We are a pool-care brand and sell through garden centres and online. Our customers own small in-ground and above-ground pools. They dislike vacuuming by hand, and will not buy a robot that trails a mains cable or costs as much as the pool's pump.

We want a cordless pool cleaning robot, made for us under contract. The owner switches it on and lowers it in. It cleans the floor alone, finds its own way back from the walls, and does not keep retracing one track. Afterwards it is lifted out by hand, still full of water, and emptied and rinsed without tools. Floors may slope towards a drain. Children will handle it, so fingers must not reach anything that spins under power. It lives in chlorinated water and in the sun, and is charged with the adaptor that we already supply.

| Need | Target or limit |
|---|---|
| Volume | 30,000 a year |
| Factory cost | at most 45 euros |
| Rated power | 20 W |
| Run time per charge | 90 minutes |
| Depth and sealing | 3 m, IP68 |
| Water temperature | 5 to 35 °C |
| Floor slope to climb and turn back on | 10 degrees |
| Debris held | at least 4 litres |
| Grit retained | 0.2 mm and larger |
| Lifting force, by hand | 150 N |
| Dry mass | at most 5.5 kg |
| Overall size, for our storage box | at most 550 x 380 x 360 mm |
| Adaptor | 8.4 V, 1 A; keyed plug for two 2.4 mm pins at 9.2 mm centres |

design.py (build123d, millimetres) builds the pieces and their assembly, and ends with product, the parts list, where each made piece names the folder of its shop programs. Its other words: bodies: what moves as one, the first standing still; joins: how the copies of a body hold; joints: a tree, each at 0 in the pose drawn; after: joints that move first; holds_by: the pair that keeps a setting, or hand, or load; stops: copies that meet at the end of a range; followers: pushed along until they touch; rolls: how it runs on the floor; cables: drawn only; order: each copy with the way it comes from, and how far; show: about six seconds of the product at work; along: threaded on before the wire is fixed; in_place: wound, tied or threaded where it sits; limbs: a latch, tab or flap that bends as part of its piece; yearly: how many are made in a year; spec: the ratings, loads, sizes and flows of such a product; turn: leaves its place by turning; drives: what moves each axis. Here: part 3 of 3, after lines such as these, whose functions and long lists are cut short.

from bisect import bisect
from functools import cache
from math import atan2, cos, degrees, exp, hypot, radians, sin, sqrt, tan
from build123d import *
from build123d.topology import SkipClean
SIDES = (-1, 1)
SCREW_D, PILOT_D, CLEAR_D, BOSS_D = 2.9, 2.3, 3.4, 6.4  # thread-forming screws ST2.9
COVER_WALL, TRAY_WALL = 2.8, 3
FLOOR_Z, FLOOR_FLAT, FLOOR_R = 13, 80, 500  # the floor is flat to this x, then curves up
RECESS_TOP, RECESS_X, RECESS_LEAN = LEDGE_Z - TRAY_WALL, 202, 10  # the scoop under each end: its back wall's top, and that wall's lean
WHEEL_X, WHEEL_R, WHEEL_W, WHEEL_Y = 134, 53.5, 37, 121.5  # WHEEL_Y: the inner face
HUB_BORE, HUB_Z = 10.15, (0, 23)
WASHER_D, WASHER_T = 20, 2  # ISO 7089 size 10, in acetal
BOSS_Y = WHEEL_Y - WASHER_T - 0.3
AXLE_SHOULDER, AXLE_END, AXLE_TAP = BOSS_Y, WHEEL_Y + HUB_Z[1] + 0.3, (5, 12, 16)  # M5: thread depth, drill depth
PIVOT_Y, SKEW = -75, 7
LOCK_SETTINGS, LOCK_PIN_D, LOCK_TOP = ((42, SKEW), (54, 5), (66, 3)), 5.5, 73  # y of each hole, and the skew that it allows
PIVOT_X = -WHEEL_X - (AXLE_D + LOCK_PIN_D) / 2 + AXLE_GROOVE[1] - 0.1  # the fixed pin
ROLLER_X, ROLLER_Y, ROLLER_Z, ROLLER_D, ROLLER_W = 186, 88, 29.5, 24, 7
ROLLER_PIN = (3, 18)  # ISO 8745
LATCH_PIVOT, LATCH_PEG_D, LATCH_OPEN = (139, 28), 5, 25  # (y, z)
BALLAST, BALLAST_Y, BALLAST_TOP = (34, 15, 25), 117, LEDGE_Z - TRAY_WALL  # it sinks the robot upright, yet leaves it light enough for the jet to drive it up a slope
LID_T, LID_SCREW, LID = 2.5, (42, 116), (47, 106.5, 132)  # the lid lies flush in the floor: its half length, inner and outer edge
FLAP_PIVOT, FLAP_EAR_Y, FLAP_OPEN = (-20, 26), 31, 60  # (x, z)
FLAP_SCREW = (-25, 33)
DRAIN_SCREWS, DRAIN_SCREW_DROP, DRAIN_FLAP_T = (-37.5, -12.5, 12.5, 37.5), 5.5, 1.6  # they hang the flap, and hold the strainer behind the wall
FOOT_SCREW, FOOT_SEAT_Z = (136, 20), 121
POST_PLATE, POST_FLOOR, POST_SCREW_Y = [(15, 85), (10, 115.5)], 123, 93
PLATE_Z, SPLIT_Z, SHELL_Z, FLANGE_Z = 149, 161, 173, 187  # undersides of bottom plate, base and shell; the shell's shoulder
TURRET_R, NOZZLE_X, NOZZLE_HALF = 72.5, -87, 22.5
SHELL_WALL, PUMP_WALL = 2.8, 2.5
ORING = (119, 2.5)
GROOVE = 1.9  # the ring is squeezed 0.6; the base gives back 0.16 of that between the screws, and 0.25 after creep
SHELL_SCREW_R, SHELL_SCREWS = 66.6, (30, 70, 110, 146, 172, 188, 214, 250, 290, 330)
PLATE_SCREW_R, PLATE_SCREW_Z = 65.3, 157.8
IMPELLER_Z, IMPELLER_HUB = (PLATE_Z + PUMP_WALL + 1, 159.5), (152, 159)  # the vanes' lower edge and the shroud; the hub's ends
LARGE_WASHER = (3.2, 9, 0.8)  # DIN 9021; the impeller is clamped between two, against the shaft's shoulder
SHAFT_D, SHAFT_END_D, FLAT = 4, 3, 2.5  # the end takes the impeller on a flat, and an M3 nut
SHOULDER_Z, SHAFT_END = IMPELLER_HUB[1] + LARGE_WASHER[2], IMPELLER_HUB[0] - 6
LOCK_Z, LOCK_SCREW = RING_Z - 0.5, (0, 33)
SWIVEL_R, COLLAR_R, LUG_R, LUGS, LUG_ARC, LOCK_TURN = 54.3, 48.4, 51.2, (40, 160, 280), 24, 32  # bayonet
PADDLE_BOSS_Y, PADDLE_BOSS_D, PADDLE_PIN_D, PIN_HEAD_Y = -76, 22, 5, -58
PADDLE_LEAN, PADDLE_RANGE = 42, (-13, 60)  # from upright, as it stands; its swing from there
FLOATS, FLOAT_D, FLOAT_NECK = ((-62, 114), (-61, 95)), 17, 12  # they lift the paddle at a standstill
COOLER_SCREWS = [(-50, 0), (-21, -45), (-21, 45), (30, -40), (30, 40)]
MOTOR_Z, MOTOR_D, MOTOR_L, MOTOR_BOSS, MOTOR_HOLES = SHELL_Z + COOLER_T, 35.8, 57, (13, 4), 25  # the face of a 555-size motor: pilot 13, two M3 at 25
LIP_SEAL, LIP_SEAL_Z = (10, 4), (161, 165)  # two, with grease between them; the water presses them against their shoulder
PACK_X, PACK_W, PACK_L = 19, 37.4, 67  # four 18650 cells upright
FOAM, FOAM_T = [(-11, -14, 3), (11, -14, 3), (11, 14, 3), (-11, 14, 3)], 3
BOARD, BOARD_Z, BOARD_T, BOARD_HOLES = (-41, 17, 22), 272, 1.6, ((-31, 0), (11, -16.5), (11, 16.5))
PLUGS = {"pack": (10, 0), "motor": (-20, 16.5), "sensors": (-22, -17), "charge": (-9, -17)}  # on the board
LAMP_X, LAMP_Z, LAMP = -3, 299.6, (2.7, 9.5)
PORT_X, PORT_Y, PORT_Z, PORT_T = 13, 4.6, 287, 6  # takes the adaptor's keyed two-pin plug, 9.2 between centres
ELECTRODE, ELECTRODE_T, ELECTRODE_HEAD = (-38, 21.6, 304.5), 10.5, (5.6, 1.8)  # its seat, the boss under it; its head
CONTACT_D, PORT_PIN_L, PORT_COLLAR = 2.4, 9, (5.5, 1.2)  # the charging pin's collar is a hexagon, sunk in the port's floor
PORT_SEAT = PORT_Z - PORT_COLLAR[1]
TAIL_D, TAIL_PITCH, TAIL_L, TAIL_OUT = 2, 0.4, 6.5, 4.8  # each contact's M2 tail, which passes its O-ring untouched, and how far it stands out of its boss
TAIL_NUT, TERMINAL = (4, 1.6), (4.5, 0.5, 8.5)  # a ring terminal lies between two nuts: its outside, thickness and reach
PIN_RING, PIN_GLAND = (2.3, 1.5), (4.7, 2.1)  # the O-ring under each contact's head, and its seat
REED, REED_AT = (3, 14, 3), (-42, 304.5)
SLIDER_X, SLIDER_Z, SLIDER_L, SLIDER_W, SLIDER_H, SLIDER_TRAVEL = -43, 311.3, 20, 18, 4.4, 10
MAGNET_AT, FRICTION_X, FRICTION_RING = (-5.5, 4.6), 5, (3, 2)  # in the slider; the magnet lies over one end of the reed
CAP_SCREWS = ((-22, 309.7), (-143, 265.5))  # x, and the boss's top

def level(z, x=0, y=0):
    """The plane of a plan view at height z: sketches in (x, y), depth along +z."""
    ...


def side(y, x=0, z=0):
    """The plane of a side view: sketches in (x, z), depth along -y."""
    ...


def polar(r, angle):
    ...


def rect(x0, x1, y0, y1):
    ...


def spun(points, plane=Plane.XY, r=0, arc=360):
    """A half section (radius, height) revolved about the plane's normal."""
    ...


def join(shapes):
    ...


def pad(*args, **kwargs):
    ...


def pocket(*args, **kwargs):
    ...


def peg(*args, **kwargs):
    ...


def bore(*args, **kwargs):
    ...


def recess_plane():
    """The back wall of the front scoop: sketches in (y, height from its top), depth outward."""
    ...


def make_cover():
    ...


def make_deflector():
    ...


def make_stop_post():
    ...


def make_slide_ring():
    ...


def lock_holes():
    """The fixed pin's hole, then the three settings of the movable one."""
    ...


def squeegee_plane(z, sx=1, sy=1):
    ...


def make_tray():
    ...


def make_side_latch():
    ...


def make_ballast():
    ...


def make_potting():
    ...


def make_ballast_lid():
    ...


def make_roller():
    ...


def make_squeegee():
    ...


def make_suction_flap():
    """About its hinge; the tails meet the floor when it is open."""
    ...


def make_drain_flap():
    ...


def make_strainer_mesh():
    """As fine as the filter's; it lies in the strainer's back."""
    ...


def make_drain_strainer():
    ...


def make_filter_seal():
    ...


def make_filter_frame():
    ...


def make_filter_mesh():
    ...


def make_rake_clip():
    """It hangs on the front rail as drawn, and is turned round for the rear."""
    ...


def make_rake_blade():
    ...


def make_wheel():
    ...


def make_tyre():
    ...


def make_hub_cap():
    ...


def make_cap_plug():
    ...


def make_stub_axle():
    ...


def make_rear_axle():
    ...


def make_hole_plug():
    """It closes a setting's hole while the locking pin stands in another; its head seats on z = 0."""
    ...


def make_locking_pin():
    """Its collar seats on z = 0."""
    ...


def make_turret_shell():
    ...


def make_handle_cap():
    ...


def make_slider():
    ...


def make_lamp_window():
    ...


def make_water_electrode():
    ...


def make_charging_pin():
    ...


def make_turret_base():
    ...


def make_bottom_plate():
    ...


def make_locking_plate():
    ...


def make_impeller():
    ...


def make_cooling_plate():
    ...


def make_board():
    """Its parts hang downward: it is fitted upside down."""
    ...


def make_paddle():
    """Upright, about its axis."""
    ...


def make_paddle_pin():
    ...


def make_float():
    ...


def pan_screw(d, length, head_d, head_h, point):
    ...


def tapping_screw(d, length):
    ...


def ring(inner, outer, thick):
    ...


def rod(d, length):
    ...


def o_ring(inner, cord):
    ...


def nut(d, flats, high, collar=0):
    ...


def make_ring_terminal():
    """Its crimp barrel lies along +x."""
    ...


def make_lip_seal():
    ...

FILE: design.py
def make_motor_can():
    """Its face lies at z = 0, the shaft points down."""
    boss_d, boss_h = MOTOR_BOSS
    with BuildPart() as part:
        join(spun([(SHAFT_D / 2 + 0.02, -boss_h), (boss_d / 2, -boss_h, 0.6), (boss_d / 2, 0), (MOTOR_D / 2, 0, 1.5), (MOTOR_D / 2, MOTOR_L, 0.6), (boss_d / 2, MOTOR_L),
            (boss_d / 2, MOTOR_L + boss_h, 1), (SHAFT_D / 2 + 0.02, MOTOR_L + boss_h)]))
        for sign in SIDES:
            bore(level(0, 0, sign * MOTOR_HOLES / 2), 3, 7, 0)
            pad(level(MOTOR_L, 0, sign * 14), rect(-2, 2, -0.25, 0.25), 6, taper=0)
    return part.part


def make_motor_rotor():
    r, tip, step, top = SHAFT_END_D / 2, SHAFT_END - MOTOR_Z, SHOULDER_Z - MOTOR_Z, MOTOR_L + MOTOR_BOSS[1]
    with BuildPart() as part:
        join(spun([(0, tip), (r - 0.3, tip), (r, tip + 0.3), (r, step), (SHAFT_D / 2 - 0.1, step), (SHAFT_D / 2, step + 0.4), (SHAFT_D / 2, top + 0.1), (3.2, top + 0.1),
            (3.2, top + 0.7), (0, top + 0.7)]))
        join(spun(rect(1, 3.2, -MOTOR_BOSS[1] - 0.45, -MOTOR_BOSS[1] - 0.1)))
        pocket(level(step - 0.3), rect(FLAT - r, 3, -3, 3), tip - step, taper=0)
    return part.part


def make_battery_pack():
    """Four 18650 cells, 18.4 x 65, between insulating end plates."""
    pitch = PACK_W / 2
    with BuildPart() as part:
        with GridLocations(pitch, pitch, 2, 2):
            peg(level(0.5), 18.4, PACK_L - 1, 0)
        pad(level(0.5), rect(-pitch / 2 - 3, pitch / 2 + 3, -pitch / 2 - 3, pitch / 2 + 3), PACK_L - 1, taper=0)
        for z in (0, PACK_L - 1):
            pad(level(z), rect(-pitch, pitch, -pitch, pitch), 1, r=pitch / 2, taper=0)
    return part.part


def make_foam_pad():
    with BuildPart() as part:
        pad(level(0), FOAM, FOAM_T, taper=0)
    return part.part


def make_reed_switch():
    with BuildPart() as part:
        Box(*REED, align=(Align.CENTER, Align.CENTER, Align.MIN))
    return part.part


# ---------------------------------------------------------------- places
TURNS = (180, 0)  # for the side at -y, then +y; for the rear, then the front
CORNERS = [(sx, sy) for sx in SIDES for sy in SIDES]  # rear left, rear right, front left, front right
PADDLE_AT = Pos(0, 0, SPLIT_Z) * Rot(0, -PADDLE_LEAN, 0)
TAILS = [  # where each contact leaves its boss, and the way its terminal points
    *[(ELECTRODE[0], s * ELECTRODE[1], ELECTRODE[2] - ELECTRODE_T, 0) for s in SIDES], *[(PORT_X, s * PORT_Y, PORT_Z - PORT_T, 180) for s in SIDES]]


def wheel_at(sx, sy, out=0):
    return Plane((sx * WHEEL_X, sy * (WHEEL_Y + out), WHEEL_R), (-sy, 0, 0), (0, sy, 0)).location


def screw_up(x, y, z):
    """A screw that is driven from below."""
    return Location((x, y, z), (180, 0, 0))


if __name__ == "__main__":
    side_latch, ballast, ballast_lid, roller, squeegee = make_side_latch(), make_ballast(), make_ballast_lid(), make_roller(), make_squeegee()
    wheel, tyre, hub_cap, cap_plug, stub_axle = make_wheel(), make_tyre(), make_hub_cap(), make_cap_plug(), make_stub_axle()
    deflector, stop_post, locking_pin, float_ball, potting = make_deflector(), make_stop_post(), make_locking_pin(), make_float(), make_potting()
    electrode, charging_pin, terminal, tail_nut, lip_seal = make_water_electrode(), make_charging_pin(), make_ring_terminal(), nut(TAIL_D, *TAIL_NUT), make_lip_seal()
    short_screw, long_screw = tapping_screw(SCREW_D, 9.5), tapping_screw(SCREW_D, 13)
    motor_screw, axle_screw = pan_screw(3, 8, 5.6, 2.4, 0.36), pan_screw(5, 10, 9.5, 3.7, 0.6)
    wheel_washer, axle_washer, large_washer = ring(10.5, WASHER_D, WASHER_T), ring(5.3, 15, 1.2), ring(*LARGE_WASHER)
    roller_pin, pin_ring, hole_plug = rod(*ROLLER_PIN), o_ring(*PIN_RING), make_hole_plug()
    drain = recess_plane().location
    strainer = drain * Pos(0, 0, -TRAY_WALL * cos(radians(RECESS_LEAN)))
    assembly = Compound(children=[
        Location() * make_tray(),  # Tray-1
        *[Rot(0, 0, a) * side_latch for a in TURNS],  # Side latch
        *[Pos(0, s * BALLAST_Y, BALLAST_TOP - BALLAST[2] / 2) * ballast for s in SIDES],  # Ballast
        *[Rot(0, 0, a) * potting for a in TURNS],  # Ballast potting
        *[Rot(0, 0, a) * ballast_lid for a in TURNS],  # Ballast lid
        *[screw_up(sx * LID_SCREW[0], sy * LID_SCREW[1], FLOOR_Z) * short_screw for sy, sx in CORNERS],  # Lid screw
        *[side(sy * ROLLER_Y, sx * ROLLER_X, ROLLER_Z).location * roller for sx, sy in CORNERS],  # Skid roller
        *[side(sy * ROLLER_Y + ROLLER_PIN[1] / 2, sx * ROLLER_X, ROLLER_Z).location * roller_pin for sx, sy in CORNERS],  # Roller pin
        *[squeegee_plane(FLOOR_Z + 0.3, sx, sy).location * squeegee for sx, sy in CORNERS],  # Squeegee
        Pos(FLAP_PIVOT[0], 0, FLAP_PIVOT[1]) * make_suction_flap(),  # Suction flap-1
        *[Pos(FLAP_SCREW[0], s * FLAP_SCREW[1], FLAP_PIVOT[1] + 1.8) * large_washer for s in SIDES],  # Flap washer
        *[Pos(FLAP_SCREW[0], s * FLAP_SCREW[1], FLAP_PIVOT[1] + 2.6) * short_screw for s in SIDES],  # Flap screw
        drain * make_drain_flap(),  # Drain flap-1
        strainer * make_drain_strainer(),  # Drain strainer-1
        strainer * make_strainer_mesh(),  # Strainer mesh-1
        *[drain * Pos(y, -DRAIN_SCREW_DROP, DRAIN_FLAP_T) * long_screw for y in DRAIN_SCREWS],  # Drain screw
        Rot(0, 0, 180) * make_rake_clip(),  # Rake clip-1
        Rot(0, 0, 180) * make_rake_blade(),  # Rake blade-1
        side(0, -WHEEL_X, WHEEL_R).location * make_rear_axle(),  # Rear axle-1
        *[Pos(x, y, LOCK_TOP) * Rot(0, 0, 90) * locking_pin for x, y in lock_holes()[:2]],  # Locking pin
        *[Pos(x, y, LOCK_TOP) * hole_plug for x, y in lock_holes()[2:]],  # Hole plug
        *[wheel_at(1, s, HUB_Z[1] + 0.3) * stub_axle for s in SIDES],  # Stub axle
        *[wheel_at(sx, sy, BOSS_Y - WHEEL_Y) * wheel_washer for sx, sy in CORNERS],  # Wheel washer
        *[wheel_at(sx, sy) * wheel for sx, sy in CORNERS],  # Wheel
        *[wheel_at(sx, sy) * tyre for sx, sy in CORNERS],  # Tyre
        *[wheel_at(sx, sy) * hub_cap for sx, sy in CORNERS],  # Hub cap
        *[wheel_at(sx, sy, WHEEL_W - 2.1) * cap_plug for sx, sy in CORNERS],  # Cap plug
        *[wheel_at(-1, s, AXLE_END - WHEEL_Y) * axle_washer for s in SIDES],  # Axle washer
        *[wheel_at(-1, s, AXLE_END - WHEEL_Y + 1.2) * axle_screw for s in SIDES],  # Axle screw
        Location() * make_filter_frame(),  # Filter frame-1
        Location() * make_filter_mesh(),  # Filter mesh-1
        Location() * make_filter_seal(),  # Filter seal-1
        Location() * make_cover(),  # Cover-1
        *[Rot(0, 0, a) * deflector for a in TURNS],  # Deflector
        *[screw_up(sx * FOOT_SCREW[0], sy * FOOT_SCREW[1], FOOT_SEAT_Z - 2.5) * long_screw for sx, sy in CORNERS],  # Deflector screw
        *[Rot(0, 0, a) * stop_post for a in TURNS],  # Stop post
        *[screw_up(0, s * POST_SCREW_Y, POST_FLOOR - 2.6) * long_screw for s in SIDES],  # Post screw
        Location() * make_slide_ring(),  # Slide ring-1
        Location() * make_locking_plate(),  # Locking plate-1
        screw_up(*LOCK_SCREW, LOCK_Z - 2.8) * long_screw,  # Securing screw-1
        Location() * make_bottom_plate(),  # Bottom plate-1
        *[screw_up(*polar(PLATE_SCREW_R, 45 + 90 * k), PLATE_SCREW_Z) * short_screw for k in range(4)],  # Plate screw
        Location() * make_turret_base(),  # Turret base-1
        Pos(0, 0, SHELL_Z - GROOVE / 2) * o_ring(*ORING),  # Housing O-ring-1
        *[screw_up(*polar(SHELL_SCREW_R, a), SHELL_Z - PUMP_WALL) * long_screw for a in SHELL_SCREWS],  # Shell screw
        *[Pos(0, 0, z) * lip_seal for z in LIP_SEAL_Z],  # Shaft seal
        Pos(0, 0, SHELL_Z) * make_cooling_plate(),  # Cooling plate-1
        *[Pos(x, y, MOTOR_Z) * short_screw for x, y in COOLER_SCREWS],  # Cooling plate screw
        Pos(0, 0, MOTOR_Z) * make_motor_can(),  # Pump motor stator-1
        Pos(0, 0, MOTOR_Z) * make_motor_rotor(),  # Pump motor rotor-1
        *[screw_up(0, s * MOTOR_HOLES / 2, SHELL_Z) * motor_screw for s in SIDES],  # Motor screw
        Location() * make_impeller(),  # Impeller-1
        *[Pos(0, 0, z) * large_washer for z in (IMPELLER_HUB[1], IMPELLER_HUB[0] - LARGE_WASHER[2])],  # Impeller washer
        screw_up(0, 0, IMPELLER_HUB[0] - LARGE_WASHER[2]) * nut(SHAFT_END_D, 5.5, 2.4, 1.6),  # Impeller nut-1
        Pos(PACK_X + PACK_W / 2, 0, SHELL_Z) * make_battery_pack(),  # Battery pack-1
        Pos(PACK_X + PACK_W / 2, 0, SHELL_Z + PACK_L) * make_foam_pad(),  # Foam pad-1
        Location() * make_turret_shell(),  # Turret shell-1
        screw_up(0, 0, BOARD_Z) * make_board(),  # Control board-1
        *[screw_up(x, y, BOARD_Z - BOARD_T) * short_screw for x, y in BOARD_HOLES],  # Board screw
        Pos(REED_AT[0], 0, REED_AT[1]) * make_reed_switch(),  # Reed switch-1
        Pos(LAMP_X, 0, LAMP_Z) * make_lamp_window(),  # Lamp window-1
        *[Pos(ELECTRODE[0], s * ELECTRODE[1], ELECTRODE[2]) * electrode for s in SIDES],  # Water electrode
        *[Pos(PORT_X, s * PORT_Y, PORT_SEAT) * charging_pin for s in SIDES],  # Charging pin
        *[screw_up(x, y, z - down) * tail_nut for down in (0, TAIL_NUT[1] + TERMINAL[1]) for x, y, z, _ in TAILS],  # Contact nut
        *[Pos(x, y, z - TAIL_NUT[1] - TERMINAL[1]) * Rot(0, 0, turn) * terminal for x, y, z, turn in TAILS],  # Ring terminal
        *[Pos(ELECTRODE[0], s * ELECTRODE[1], ELECTRODE[2] - PIN_GLAND[1] / 2) * pin_ring for s in SIDES],  # Electrode O-ring
        *[Pos(PORT_X, s * PORT_Y, PORT_SEAT - PIN_GLAND[1] / 2) * pin_ring for s in SIDES],  # Port O-ring
        Location() * make_handle_cap(),  # Handle cap-1
        *[Pos(x, 0, top + 2) * short_screw for x, top in CAP_SCREWS],  # Cap screw
        Pos(SLIDER_X, 0, SLIDER_Z + 0.05) * make_slider(),  # Switch slider-1
        Pos(SLIDER_X + MAGNET_AT[0], MAGNET_AT[1], SLIDER_Z + 0.15) * rod(6, 3),  # Switch magnet-1
        Pos(SLIDER_X + FRICTION_X, 0, SLIDER_Z + 0.78) * o_ring(*FRICTION_RING),  # Friction ring-1
        PADDLE_AT * make_paddle(),  # Paddle-1
        Pos(0, PIN_HEAD_Y, SPLIT_Z) * Rot(-90, 0, 0) * make_paddle_pin(),  # Paddle pin-1
        *[PADDLE_AT * Pos(0, y, z) * Rot(0, 90, 0) * float_ball for y, z in FLOATS],  # Paddle float
    ])


# ---------------------------------------------------------------- the product
WHITE, DARK, LIME = "#ececec plastic", "#1b2a3a plastic", "#b5d60a plastic"
UP, DOWN = [0, 0, 1], [0, 0, -1]
WHEELS = ["rear left wheel", "rear right wheel", "front left wheel", "front right wheel"]
LATCHES = [(1, "left", -1), (2, "right", 1)]
MOTOR = "brushed DC motor 555, 7.4 V 20 W, 2200 rpm, 55 mNm, 4 mm shaft with flatted M3 end, with suppression capacitors"


def made(name, material, finish, **more):
    return {"folder": name.lower().replace(" ", "_"), "material": material, "finish": finish, **more}


def stainless(name, **more):
    return {"bought": name, "material": "stainless steel 316", "finish": "stainless steel", **more}


def copies(name, count):
    return [f"{name}-{k}" for k in range(1, count + 1)]


def put(names, way, travel, **more):
    return {"put": [names] if isinstance(names, str) else names, "from": list(way), "travel": travel, **more}


def lead(d, colour, *points):
    return {"d": d, "finish": f"{colour} plastic", "through": [["turret", list(p), list(way)] for p, way in points]}


def plug(name, dx, z):
    return PLUGS[name][0] + dx, PLUGS[name][1], z


def barrel(k):
    """Where a lead leaves the terminal of that contact."""
    x, y, z, turn = TAILS[k]
    u, v = polar(1, turn)
    return (x + u * TERMINAL[2], y + v * TERMINAL[2], z - TAIL_NUT[1] - TERMINAL[1] / 2), [u, v, 0]


def motor_loop(k):
    """From the board down to the cooling plate, round behind the two posts, and up again."""
    return ((plug("motor", 2 * k, POWER_PLUG), DOWN), ((-26 + k, 27 + k, 215), DOWN), ((-33, 21, LOOP_Z + 2.2 + 1.1 * k), [-0.6, -1, -0.3]),
        ((-39, 0, LOOP_Z + 1.1 * k), [0, -1, 0]), ((-32, -23, LOOP_Z + 2.2 + 1.1 * k), [0.6, -1, 0.3]), ((-32 + 1.1 * k, -29, 215), UP))


def contact_steps(k, pin, seal):
    return [{"group": f"contact {k}", "steps": [{"put": [pin]}, put(seal, DOWN, 20)]}, put(f"@contact {k}", UP, 30)]


def round_the_board(name, dx):
    """The way from above the board, round its edge, into a plug beneath it."""
    x, y, z = plug(name, dx, SIGNAL_PLUG)
    return ((x, y - 11, z + 3), DOWN), ((x, y - 5.5, z - 5.5), [0, 1, 0]), ((x, y, z), UP)


def wheel_steps(k, sx, sy):
    out = [0, sy, 0]
    hold = [put(f"Stub axle-{k - 2}", out, 50)] if sx > 0 else [put(f"Axle washer-{k}", out, 20), put(f"Axle screw-{k}", out, 30)]
    return [put(f"Wheel washer-{k}", out, 35), {"group": f"wheel {k}", "steps": [{"put": [f"Wheel-{k}"]}, put(f"Tyre-{k}", out, 40)]}, put(f"@wheel {k}", out, 45), *hold,
            {"group": f"cap {k}", "steps": [{"put": [f"Hub cap-{k}"]}, put(f"Cap plug-{k}", out, 8)]}, put(f"@cap {k}", out, 25)]


DRAIN_WAY = list(recess_plane().z_dir)
BLADE_NORMAL = [cos(radians(PADDLE_LEAN)), 0, sin(radians(PADDLE_LEAN))]
POWER_PLUG, SIGNAL_PLUG = BOARD_Z - BOARD_T - 11, BOARD_Z - BOARD_T - 7
MOTOR_TAGS, LOOP_Z = MOTOR_Z + MOTOR_L + 6, MOTOR_Z + 5

product = {
    "name": "Cordless jet-driven pool cleaning robot",
    "yearly": 30000,
    "pieces": {
        **{name: made(name, *how) for name, how in {
            "Tray": ("ASA", DARK), "Side latch": ("acetal (POM)", DARK), "Ballast": ("mild steel S235", "zinc steel"), "Ballast lid": ("ASA", DARK),
            "Skid roller": ("acetal (POM)", LIME), "Squeegee": ("TPE", DARK), "Suction flap": ("PP-GF30", DARK), "Drain flap": ("TPE", LIME), "Drain strainer": ("PP", DARK),
            "Rake clip": ("acetal (POM)", DARK), "Rake blade": ("TPE", DARK), "Rear axle": ("stainless steel 316", "stainless steel"), "Locking pin": ("PBT-GF30", DARK), "Hole plug": ("TPE", LIME),
            "Stub axle": ("stainless steel 316", "stainless steel"), "Wheel": ("ASA", WHITE), "Tyre": ("TPE", DARK), "Hub cap": ("ASA", WHITE), "Cap plug": ("ASA", LIME),
            "Filter frame": ("PP-GF30", DARK), "Filter seal": ("TPE", DARK), "Cover": ("ASA", WHITE), "Deflector": ("ASA", WHITE), "Stop post": ("acetal (POM)", DARK), "Slide ring": ("acetal (POM)", DARK),
            "Locking plate": ("ASA", WHITE), "Bottom plate": ("ASA", LIME), "Turret base": ("ASA", WHITE), "Cooling plate": ("aluminium 5052-H32", "aluminium"),
            "Impeller": ("PP-GF30", "black plastic"), "Foam pad": ("foam", "black rubber"), "Turret shell": ("ASA", WHITE), "Control board": ("FR4", "green"),
            "Lamp window": ("PC", "clear"), "Handle cap": ("ASA", DARK), "Switch slider": ("acetal (POM)", LIME), "Paddle": ("PC", "clear"),
            "Paddle pin": ("stainless steel 316", "stainless steel"), "Paddle float": ("foam", LIME)}.items()},
        **{name: made(name, "stainless steel 316", "stainless steel",
                      threads=[{"male": True, "d": TAIL_D, "pitch": TAIL_PITCH, "from": [0, 0, -grip - TAIL_OUT], "to": [0, 0, TAIL_L - TAIL_PITCH - grip - TAIL_OUT]}])
           for name, grip in (("Water electrode", ELECTRODE_T), ("Charging pin", PORT_T - PORT_COLLAR[1]))},
        "Contact nut": stainless("ISO4032 M2"),
        "Ring terminal": {"bought": "crimp ring terminal M2 for 0.25 to 0.5 mm2, tinned copper", "material": "copper", "finish": "zinc steel"},
        "Ballast potting": {"bought": "polyurethane potting resin, poured", "material": "resin", "finish": "black plastic", "grams": 18},
        **{name: stainless("TAPPING 2.9x9.5") for name in ("Lid screw", "Flap screw", "Plate screw", "Cooling plate screw", "Board screw", "Cap screw")},
        **{name: stainless("TAPPING 2.9x13") for name in ("Deflector screw", "Post screw", "Securing screw", "Shell screw", "Drain screw")},
        "Motor screw": stainless("ISO7045 M3x8 with nylon patch"),
        "Axle screw": stainless("ISO7045 M5x10 with nylon patch"),
        "Impeller nut": stainless("ISO10511 M3"),
        "Roller pin": stainless("half-length grooved pin ISO 8745, 3 x 18"),
        **{name: stainless("large washer DIN 9021 3.2 x 9 x 0.8") for name in ("Flap washer", "Impeller washer")},
        "Axle washer": stainless("large washer DIN 9021 5.3 x 15 x 1.2"),
        "Wheel washer": {"bought": "plain washer 10.5 x 20 x 2, acetal", "material": "acetal (POM)", "finish": WHITE},
        "Filter mesh": stainless("woven filter mesh 180 micron, preformed", grams=45),
        "Strainer mesh": stainless("woven filter mesh 180 micron, cut to size", grams=1),
        "Housing O-ring": {"bought": "ORING 119x2.5", "material": "rubber EPDM", "finish": "black rubber"},
        "Friction ring": {"bought": "ORING 3x2", "material": "rubber EPDM", "finish": "black rubber"},
        **{name: {"bought": "ORING 2.3x1.5", "material": "rubber EPDM", "finish": "black rubber"} for name in ("Electrode O-ring", "Port O-ring")},
        "Shaft seal": {"bought": "rotary lip seal 4 x 10 x 4, NBR, greased", "material": "rubber NBR", "finish": "black rubber"},
        "Switch magnet": {"bought": "MAGNET 6x3", "finish": "black paint"},  # epoxy-coated against the pool's water
        "Pump motor stator": {"bought": MOTOR, "finish": "zinc steel", "grams": 215,
                              "threads": [{"male": False, "d": 3, "pitch": 0.5, "from": [0, s * MOTOR_HOLES / 2, 0], "to": [0, s * MOTOR_HOLES / 2, 7]} for s in SIDES]},
        "Pump motor rotor": {"bought": MOTOR, "material": "stainless steel 316", "finish": "stainless steel",
                             "threads": [{"male": True, "d": SHAFT_END_D, "pitch": 0.5, "from": [0, 0, SHAFT_END - MOTOR_Z], "to": [0, 0, IMPELLER_HUB[0] + 0.5 - MOTOR_Z]}]},
        "Battery pack": {"bought": "lithium-ion battery 2S2P 18650, 7.4 V 5 Ah 37 Wh, with protection circuit and thermistor", "finish": "blue plastic", "grams": 190},
        "Reed switch": {"bought": "encapsulated reed switch 14 x 3 x 3, normally open, with two leads", "finish": "black plastic", "grams": 1},
    },
    "bodies": {
        "frame": ["Tray-1"],  # with the cover and the filter, which lift off for emptying once both latches are open
        **{name: [f"{piece}-{k}" for piece in ("Wheel", "Tyre", "Hub cap", "Cap plug")] for k, name in enumerate(WHEELS, 1)},
        "rear axle": ["Rear axle-1", *copies("Axle washer", 2), *copies("Axle screw", 2), *copies("Wheel washer", 2)],
        **{f"roller {k}": [f"Skid roller-{k}"] for k in range(1, 5)},
        "left latch": ["Side latch-1"],
        "right latch": ["Side latch-2"],
        "suction flap": ["Suction flap-1"],
        "turret": [
            "Turret base-1", "Turret shell-1", "Housing O-ring-1", *copies("Shell screw", len(SHELL_SCREWS)), "Bottom plate-1", *copies("Plate screw", 4),
            "Locking plate-1", "Securing screw-1", *copies("Shaft seal", 2), "Cooling plate-1", *copies("Cooling plate screw", len(COOLER_SCREWS)),
            "Pump motor stator-1", *copies("Motor screw", 2), *copies("Contact nut", 8), *copies("Ring terminal", 4),
            "Battery pack-1", "Foam pad-1", "Control board-1", *copies("Board screw", 3), "Reed switch-1", "Lamp window-1", "Handle cap-1", *copies("Cap screw", 2),
            *copies("Water electrode", 2), *copies("Electrode O-ring", 2), *copies("Charging pin", 2), *copies("Port O-ring", 2)],
        "impeller": ["Pump motor rotor-1", "Impeller-1", *copies("Impeller washer", 2), "Impeller nut-1"],
        "paddle": ["Paddle-1", "Paddle pin-1", *copies("Paddle float", 2)],
        "slider": ["Switch slider-1", "Switch magnet-1", "Friction ring-1"],
    },
    "joins": [
        *[[f"{a}-{k}", f"{b}-{k}", how] for k in range(1, 5) for a, b, how in (("Tyre", "Wheel", "press"), ("Hub cap", "Wheel", "snap"), ("Cap plug", "Hub cap", "glue"))],
        *[[pin, "Tray-1", "press"] for pin in copies("Roller pin", 4) + copies("Squeegee", 4) + copies("Stub axle", 2) + copies("Locking pin", 2) + copies("Hole plug", 2)],
        *[[f"Ballast potting-{k}", part, "glue"] for k in (1, 2) for part in ("Tray-1", f"Ballast-{k}")],
        *[[part, "Paddle-1", "press"] for part in ["Paddle pin-1", *copies("Paddle float", 2)]],
        ["Drain strainer-1", "Strainer mesh-1", "overmould"],
        ["Rake clip-1", "Tray-1", "snap"],
        ["Rake blade-1", "Rake clip-1", "press"],
        ["Filter frame-1", "Filter mesh-1", "overmould"],
        ["Filter seal-1", "Filter frame-1", "overmould"],
        ["Slide ring-1", "Cover-1", "press"],
        *[[seal, "Turret base-1", "press"] for seal in copies("Shaft seal", 2)],
        ["Lamp window-1", "Turret shell-1", "glue"],
        ["Reed switch-1", "Turret shell-1", "glue"],
        ["Foam pad-1", "Battery pack-1", "glue"],
        ["Switch magnet-1", "Switch slider-1", "press"],
    ],
    "joints": [
        {"name": "swivel", "type": "hinge", "on": "frame", "moves": "turret", "at": [0, 0, PLATE_Z], "axis": UP, "after": {"paddle": PADDLE_RANGE[1]}, "holds_by": "load"},
        {"name": "pump", "type": "hinge", "on": "turret", "moves": "impeller", "at": [0, 0, MOTOR_Z], "axis": DOWN},
        {"name": "paddle", "type": "hinge", "on": "turret", "moves": "paddle", "at": [0, PADDLE_BOSS_Y, SPLIT_Z], "axis": [0, 1, 0], "range": list(PADDLE_RANGE), "holds_by": "posed"},
        {"name": "switch", "type": "slide", "on": "turret", "moves": "slider", "at": [SLIDER_X, 0, SLIDER_Z], "axis": [-1, 0, 0], "range": [0, SLIDER_TRAVEL],
            "holds_by": ["Friction ring-1", "Turret shell-1"]},
        {"name": "skew", "type": "hinge", "on": "frame", "moves": "rear axle", "at": [PIVOT_X, PIVOT_Y, WHEEL_R], "axis": UP, "range": [0, SKEW], "holds_by": "load"},
        *[{"name": name, "type": "hinge", "on": "frame" if sx > 0 else "rear axle", "moves": name, "at": [sx * WHEEL_X, sy * WHEEL_Y, WHEEL_R], "axis": [0, 1, 0]}
            for name, (sx, sy) in zip(WHEELS, CORNERS)],
        *[{"name": f"roller {k}", "type": "hinge", "on": "frame", "moves": f"roller {k}", "at": [sx * ROLLER_X, sy * ROLLER_Y, ROLLER_Z], "axis": [0, 1, 0]}
            for k, (sx, sy) in enumerate(CORNERS, 1)],
        *[{"name": f"{name} latch", "type": "hinge", "on": "frame", "moves": f"{name} latch", "at": [0, s * LATCH_PIVOT[0], LATCH_PIVOT[1]], "axis": [-s, 0, 0],
            "range": [0, LATCH_OPEN], "holds_by": [f"{name} hook", "Cover-1"]} for _, name, s in LATCHES],
        {"name": "inlet", "type": "hinge", "on": "frame", "moves": "suction flap", "at": [FLAP_PIVOT[0], 0, FLAP_PIVOT[1]], "axis": [0, -1, 0], "range": [0, FLAP_OPEN],
            "holds_by": "load"},
    ],
    "limbs": [
        *[{"name": f"{name} hook", "of": f"Side latch-{k}", "box": [[-40, 130, 78], [40, 160, 96]], "at": [0, s * 152.3, 78], "axis": [-s, 0, 0], "range": [0, 4]}
            for k, name, s in LATCHES],
        {"name": "drain", "of": "Drain flap-1", "box": [[-70, -36, -1], [70, -14.5, 3]], "at": list(recess_plane().from_local_coords((0, -14.5, 0.8))), "axis": [0, -1, 0],
            "range": [0, 30]},
    ],
    "followers": [{"joint": f"{name} hook", "between": [f"{name} hook", "Cover-1"], "toward": -1} for _, name, _ in LATCHES],
    "stops": [
        {"joint": "paddle", "at": PADDLE_RANGE[0], "between": ["Paddle-1", "Turret base-1"]},
        {"joint": "paddle", "at": PADDLE_RANGE[1], "between": ["Paddle-1", "Bottom plate-1"]},
        {"joint": "switch", "at": 0, "between": ["Switch slider-1", "Handle cap-1"]},
        {"joint": "switch", "at": SLIDER_TRAVEL, "between": ["Switch slider-1", "Handle cap-1"]},
        {"joint": "skew", "at": 0, "between": ["Rear axle-1", "Tray-1"]},
        {"joint": "skew", "at": SKEW, "between": ["Rear axle-1", "Locking pin-2"]},
        {"joint": "inlet", "at": 0, "between": ["Suction flap-1", "Tray-1"]},
        {"joint": "inlet", "at": FLAP_OPEN, "between": ["Suction flap-1", "Tray-1"]},
        *[{"joint": f"{name} latch", "at": LATCH_OPEN, "between": [f"Side latch-{k}", "Tray-1"]} for k, name, _ in LATCHES],
    ],
    "drives": [{"joint": "pump", "by": ["Pump motor stator-1", "Pump motor rotor-1"], "rated": 0.055, "peak": 0.2, "speed": 13200}],
    "rolls": {"along": [1, 0, 0], "wheels": [[name, f"Tyre-{k}"] for k, name in enumerate(WHEELS, 1)]},

    # Supply: the 7.4 V pack (J1, 2.5 A mean, 7 A fuse, thermistor on its middle pin) feeds the motor rail and, through U2, a 5 V rail of 10 mA.
    # Pump motor: J2, switched by the MOSFET Q1 over a shunt that senses a stall; two 1.8 mm leads.
    # Reed switch: J3, two 1 mm leads. It enables U2: with the slider off the 5 V rail is dead, Q1 is held off, and the pack gives under 20 uA.
    # Water electrodes: J3, two 1 mm leads. The controller U1 measures between them in short pulses, and runs the motor only under 20 kOhm, with no adaptor plugged in.
    # Charging pins: J4, 8.4 V at 1 A from the adaptor, which regulates the charge; two 1.2 mm leads. A fuse and the MOSFETs Q2 and Q3 follow.
    # U1 closes these only with the pack between 0 and 45 C, and opens them when it is full; open, they keep the pins dead in the water.
    # Pack and motor leads are 200 to 230 long, so that they are plugged with the shell lying beside the base; their loops lie inside the base's spigot.
    "cables": [
        *[lead(d, colour, ((PACK_X + 3.5, 4 * k, SHELL_Z + PACK_L), UP), ((14, -17 + 2 * k, 250 + 2 * k), [-0.6, -1, -0.2]), ((8 - 2.2 * k, -27, 228), DOWN),
               ((9 - 2.2 * k, -30, 198), DOWN), ((-4, -34, LOOP_Z + 3 + 2.2 * k), [-1, 0, 0]), ((-18 + 2.2 * k, -31, 198), UP), ((-20 + 2.2 * k, -25, 230), UP),
               ((-6, -3 + 3 * k, 248), [1, 0.2, 0.1]), ((PLUGS["pack"][0], 4 * k, POWER_PLUG), UP))
          for d, colour, k in ((1.8, "red", 1), (1, "white", 0), (1.8, "black", -1))],
        lead(1.8, "red", *motor_loop(1), ((-22, -4, 240), [0.5, 1, 0.1]), ((0, 14, MOTOR_TAGS), [1, 0.2, -0.3])),
        lead(1.8, "black", *motor_loop(-1), ((-20, -16, 242), [1, 0.3, 0]), ((0, -14, MOTOR_TAGS), [1, 0, -0.3])),
        lead(1, "yellow", barrel(0), *round_the_board("sensors", 3)),
        lead(1, "yellow", barrel(1), ((-17, 0, 284), [0, -1, -0.2]), *round_the_board("sensors", 1)),
        *[lead(1, "green", ((REED_AT[0], y, REED_AT[1]), DOWN), ((-34, y - 6, 285), [1, -0.5, -0.8]), *round_the_board("sensors", dx)) for y, dx in ((-6, -3), (-3.5, -1))],
        lead(1.2, "red", barrel(2), ((-4, -13, 278), [-0.6, -1, 0]), *round_the_board("charge", -1)),
        lead(1.2, "black", barrel(3), ((0.5, -3, 276), [-0.1, -1, 0]), *round_the_board("charge", 1)),
    ],
    "order": [
        {"put": ["Tray-1"]},
        put(copies("Ballast", 2), DOWN, 60),
        {"put": copies("Ballast potting", 2), "in_place": "poured"},
        put(copies("Skid roller", 4), DOWN, 30),
        *[put([f"Roller pin-{k}" for k in pins], [0, s, 0], 30) for pins, s in (((1, 3), -1), ((2, 4), 1))],
        put(copies("Squeegee", 4), DOWN, 12),
        put("Suction flap-1", UP, 110),
        put(copies("Flap washer", 2), UP, 110),
        put(copies("Flap screw", 2), UP, 110),
        {"group": "strainer", "steps": [{"put": ["Strainer mesh-1"]}, put("Drain strainer-1", DRAIN_WAY, 12)]},
        {"put": ["@strainer"], "path": [[-15, 0, 3], [0, 0, 100]]},
        put("Drain flap-1", DRAIN_WAY, 50),
        put(copies("Drain screw", 4), DRAIN_WAY, 50),
        put("Rear axle-1", [0, 1, 0], 280),
        put(copies("Locking pin", 2), UP, 80),
        put(copies("Hole plug", 2), UP, 80),
        *[step for k, corner in enumerate(CORNERS, 1) for step in wheel_steps(k, *corner)],
        {"group": "filter", "steps": [{"put": ["Filter mesh-1"]}, put("Filter frame-1", UP, 60), put("Filter seal-1", DOWN, 10)]},
        put("@filter", UP, 70),
        {"group": "lid", "steps": [
            {"put": ["Cover-1"]},
            put(copies("Deflector", 2), UP, 30),
            put(copies("Deflector screw", 4), DOWN, 60),
            put(copies("Stop post", 2), UP, 30),
            put(copies("Post screw", 2), DOWN, 60),
            put("Slide ring-1", UP, 15),
            {"group": "turret", "steps": [
                {"put": ["Turret base-1"]},
                put("Shaft seal-2", DOWN, 20),
                put("Shaft seal-1", DOWN, 20),
                {"group": "motor", "steps": [{"put": ["Pump motor stator-1", "Pump motor rotor-1"]}, put("Cooling plate-1", DOWN, 40), put(copies("Motor screw", 2), DOWN, 30)]},
                put("@motor", UP, 45),
                put(copies("Cooling plate screw", len(COOLER_SCREWS)), UP, 70),
                put("Battery pack-1", UP, 75),
                put("Foam pad-1", UP, 10),
                put("Housing O-ring-1", UP, 80),
                {"group": "shell", "steps": [
                    {"put": ["Turret shell-1"]},
                    *[step for k in (1, 2) for step in contact_steps(k, f"Water electrode-{k}", f"Electrode O-ring-{k}")],
                    *[step for k in (1, 2) for step in contact_steps(k + 2, f"Charging pin-{k}", f"Port O-ring-{k}")],
                    put(copies("Contact nut", 4), DOWN, 130),
                    put(copies("Ring terminal", 4), DOWN, 130),
                    put(copies("Contact nut", 8)[4:], DOWN, 130),
                    put("Lamp window-1", UP, 35),
                    put("Reed switch-1", DOWN, 140),
                    put("Control board-1", DOWN, 105),
                    put(copies("Board screw", 3), DOWN, 110),
                    {"group": "slider", "steps": [{"put": ["Switch slider-1"]}, put("Switch magnet-1", DOWN, 8), put("Friction ring-1", DOWN, 8)]},
                    put("@slider", UP, 10),
                    put("Handle cap-1", UP, 60),
                    put(copies("Cap screw", 2), UP, 60)]},
                put("@shell", UP, 80),
                put(copies("Shell screw", len(SHELL_SCREWS)), DOWN, 30),
                put("Impeller washer-1", DOWN, 20),
                put("Impeller-1", DOWN, 20),
                put("Impeller washer-2", DOWN, 15),
                put("Impeller nut-1", DOWN, 15),
                {"group": "paddle", "steps": [{"put": ["Paddle-1"]}, put("Paddle pin-1", [0, 1, 0], 30), put(copies("Paddle float", 2), BLADE_NORMAL, 20)]},
                {"put": ["@paddle"], "path": [[0, 0, -7], [0, -70, 0]]},
                put("Bottom plate-1", DOWN, 25),
                put(copies("Plate screw", 4), DOWN, 25)]},
            put("@turret", UP, 60),
            put("Locking plate-1", DOWN, 80, turn={"at": [0, 0, LOCK_Z], "axis": UP, "angle": -LOCK_TURN}),
            put("Securing screw-1", DOWN, 70)]},
        put("@lid", UP, 80),
        *[{"put": [f"Side latch-{k}"], "turn": {"at": [0, s * LATCH_PIVOT[0], LATCH_PIVOT[1]], "axis": [-s, 0, 0], "angle": LATCH_OPEN - 5},
            "path": [[0, 0, -16], [0, s * 40, 0]]} for k, _, s in LATCHES],
        put(copies("Ballast lid", 2), DOWN, 15),
        put(copies("Lid screw", 4), DOWN, 15),
        {"group": "rake", "steps": [{"put": ["Rake clip-1"]}, put("Rake blade-1", DOWN, 20)]},
        {"put": ["@rake"], "path": [[0, 0, 17], [-30, 0, 0]]},
    ],
    "show": [
        {"light": True, "seconds": 0.2},
        {"move": {"roll": 300, "pump": 2160, "paddle": PADDLE_RANGE[0], "inlet": 45, "skew": SKEW}, "seconds": 1.8, "steady": True},
        {"move": {"paddle": PADDLE_RANGE[1], "pump": 2880}, "seconds": 0.6},
        {"move": {"swivel": 20, "pump": 3240}, "seconds": 0.3},
        {"move": {"swivel": 180, "paddle": PADDLE_RANGE[0], "pump": 4680}, "seconds": 1.2},
        {"move": {"roll": 0, "skew": 0, "pump": 6840}, "seconds": 1.8, "steady": True},
        {"move": {"switch": SLIDER_TRAVEL, "inlet": 0}, "seconds": 0.4},
    ],
    "spec": {
        "size": [470, 330, 320], "grams": 3900, "volts": 7.4, "watts": 20, "run_hours": 1.5, "ip": 68, "depth_m": 3, "celsius": [5, 35], "ambient": 35,
        # It is lifted by the handle while full of water; the 0.3 bar of its depth press on the dry chamber from outside
        "loads": [{"on": "Turret shell-1", "newtons": 150, "way": UP, "at": [-80, 0, 290]}, {"in": "Turret shell-1", "bar": 0.3}],
        "flows": [{"of": "water", "bar": 0.1, "in": [0, 0, FLOOR_Z + 3], "out": [NOZZLE_X + 4, -13, SPLIT_Z], "open": {"inlet": FLAP_OPEN}, "bore": 10}],
    },
}
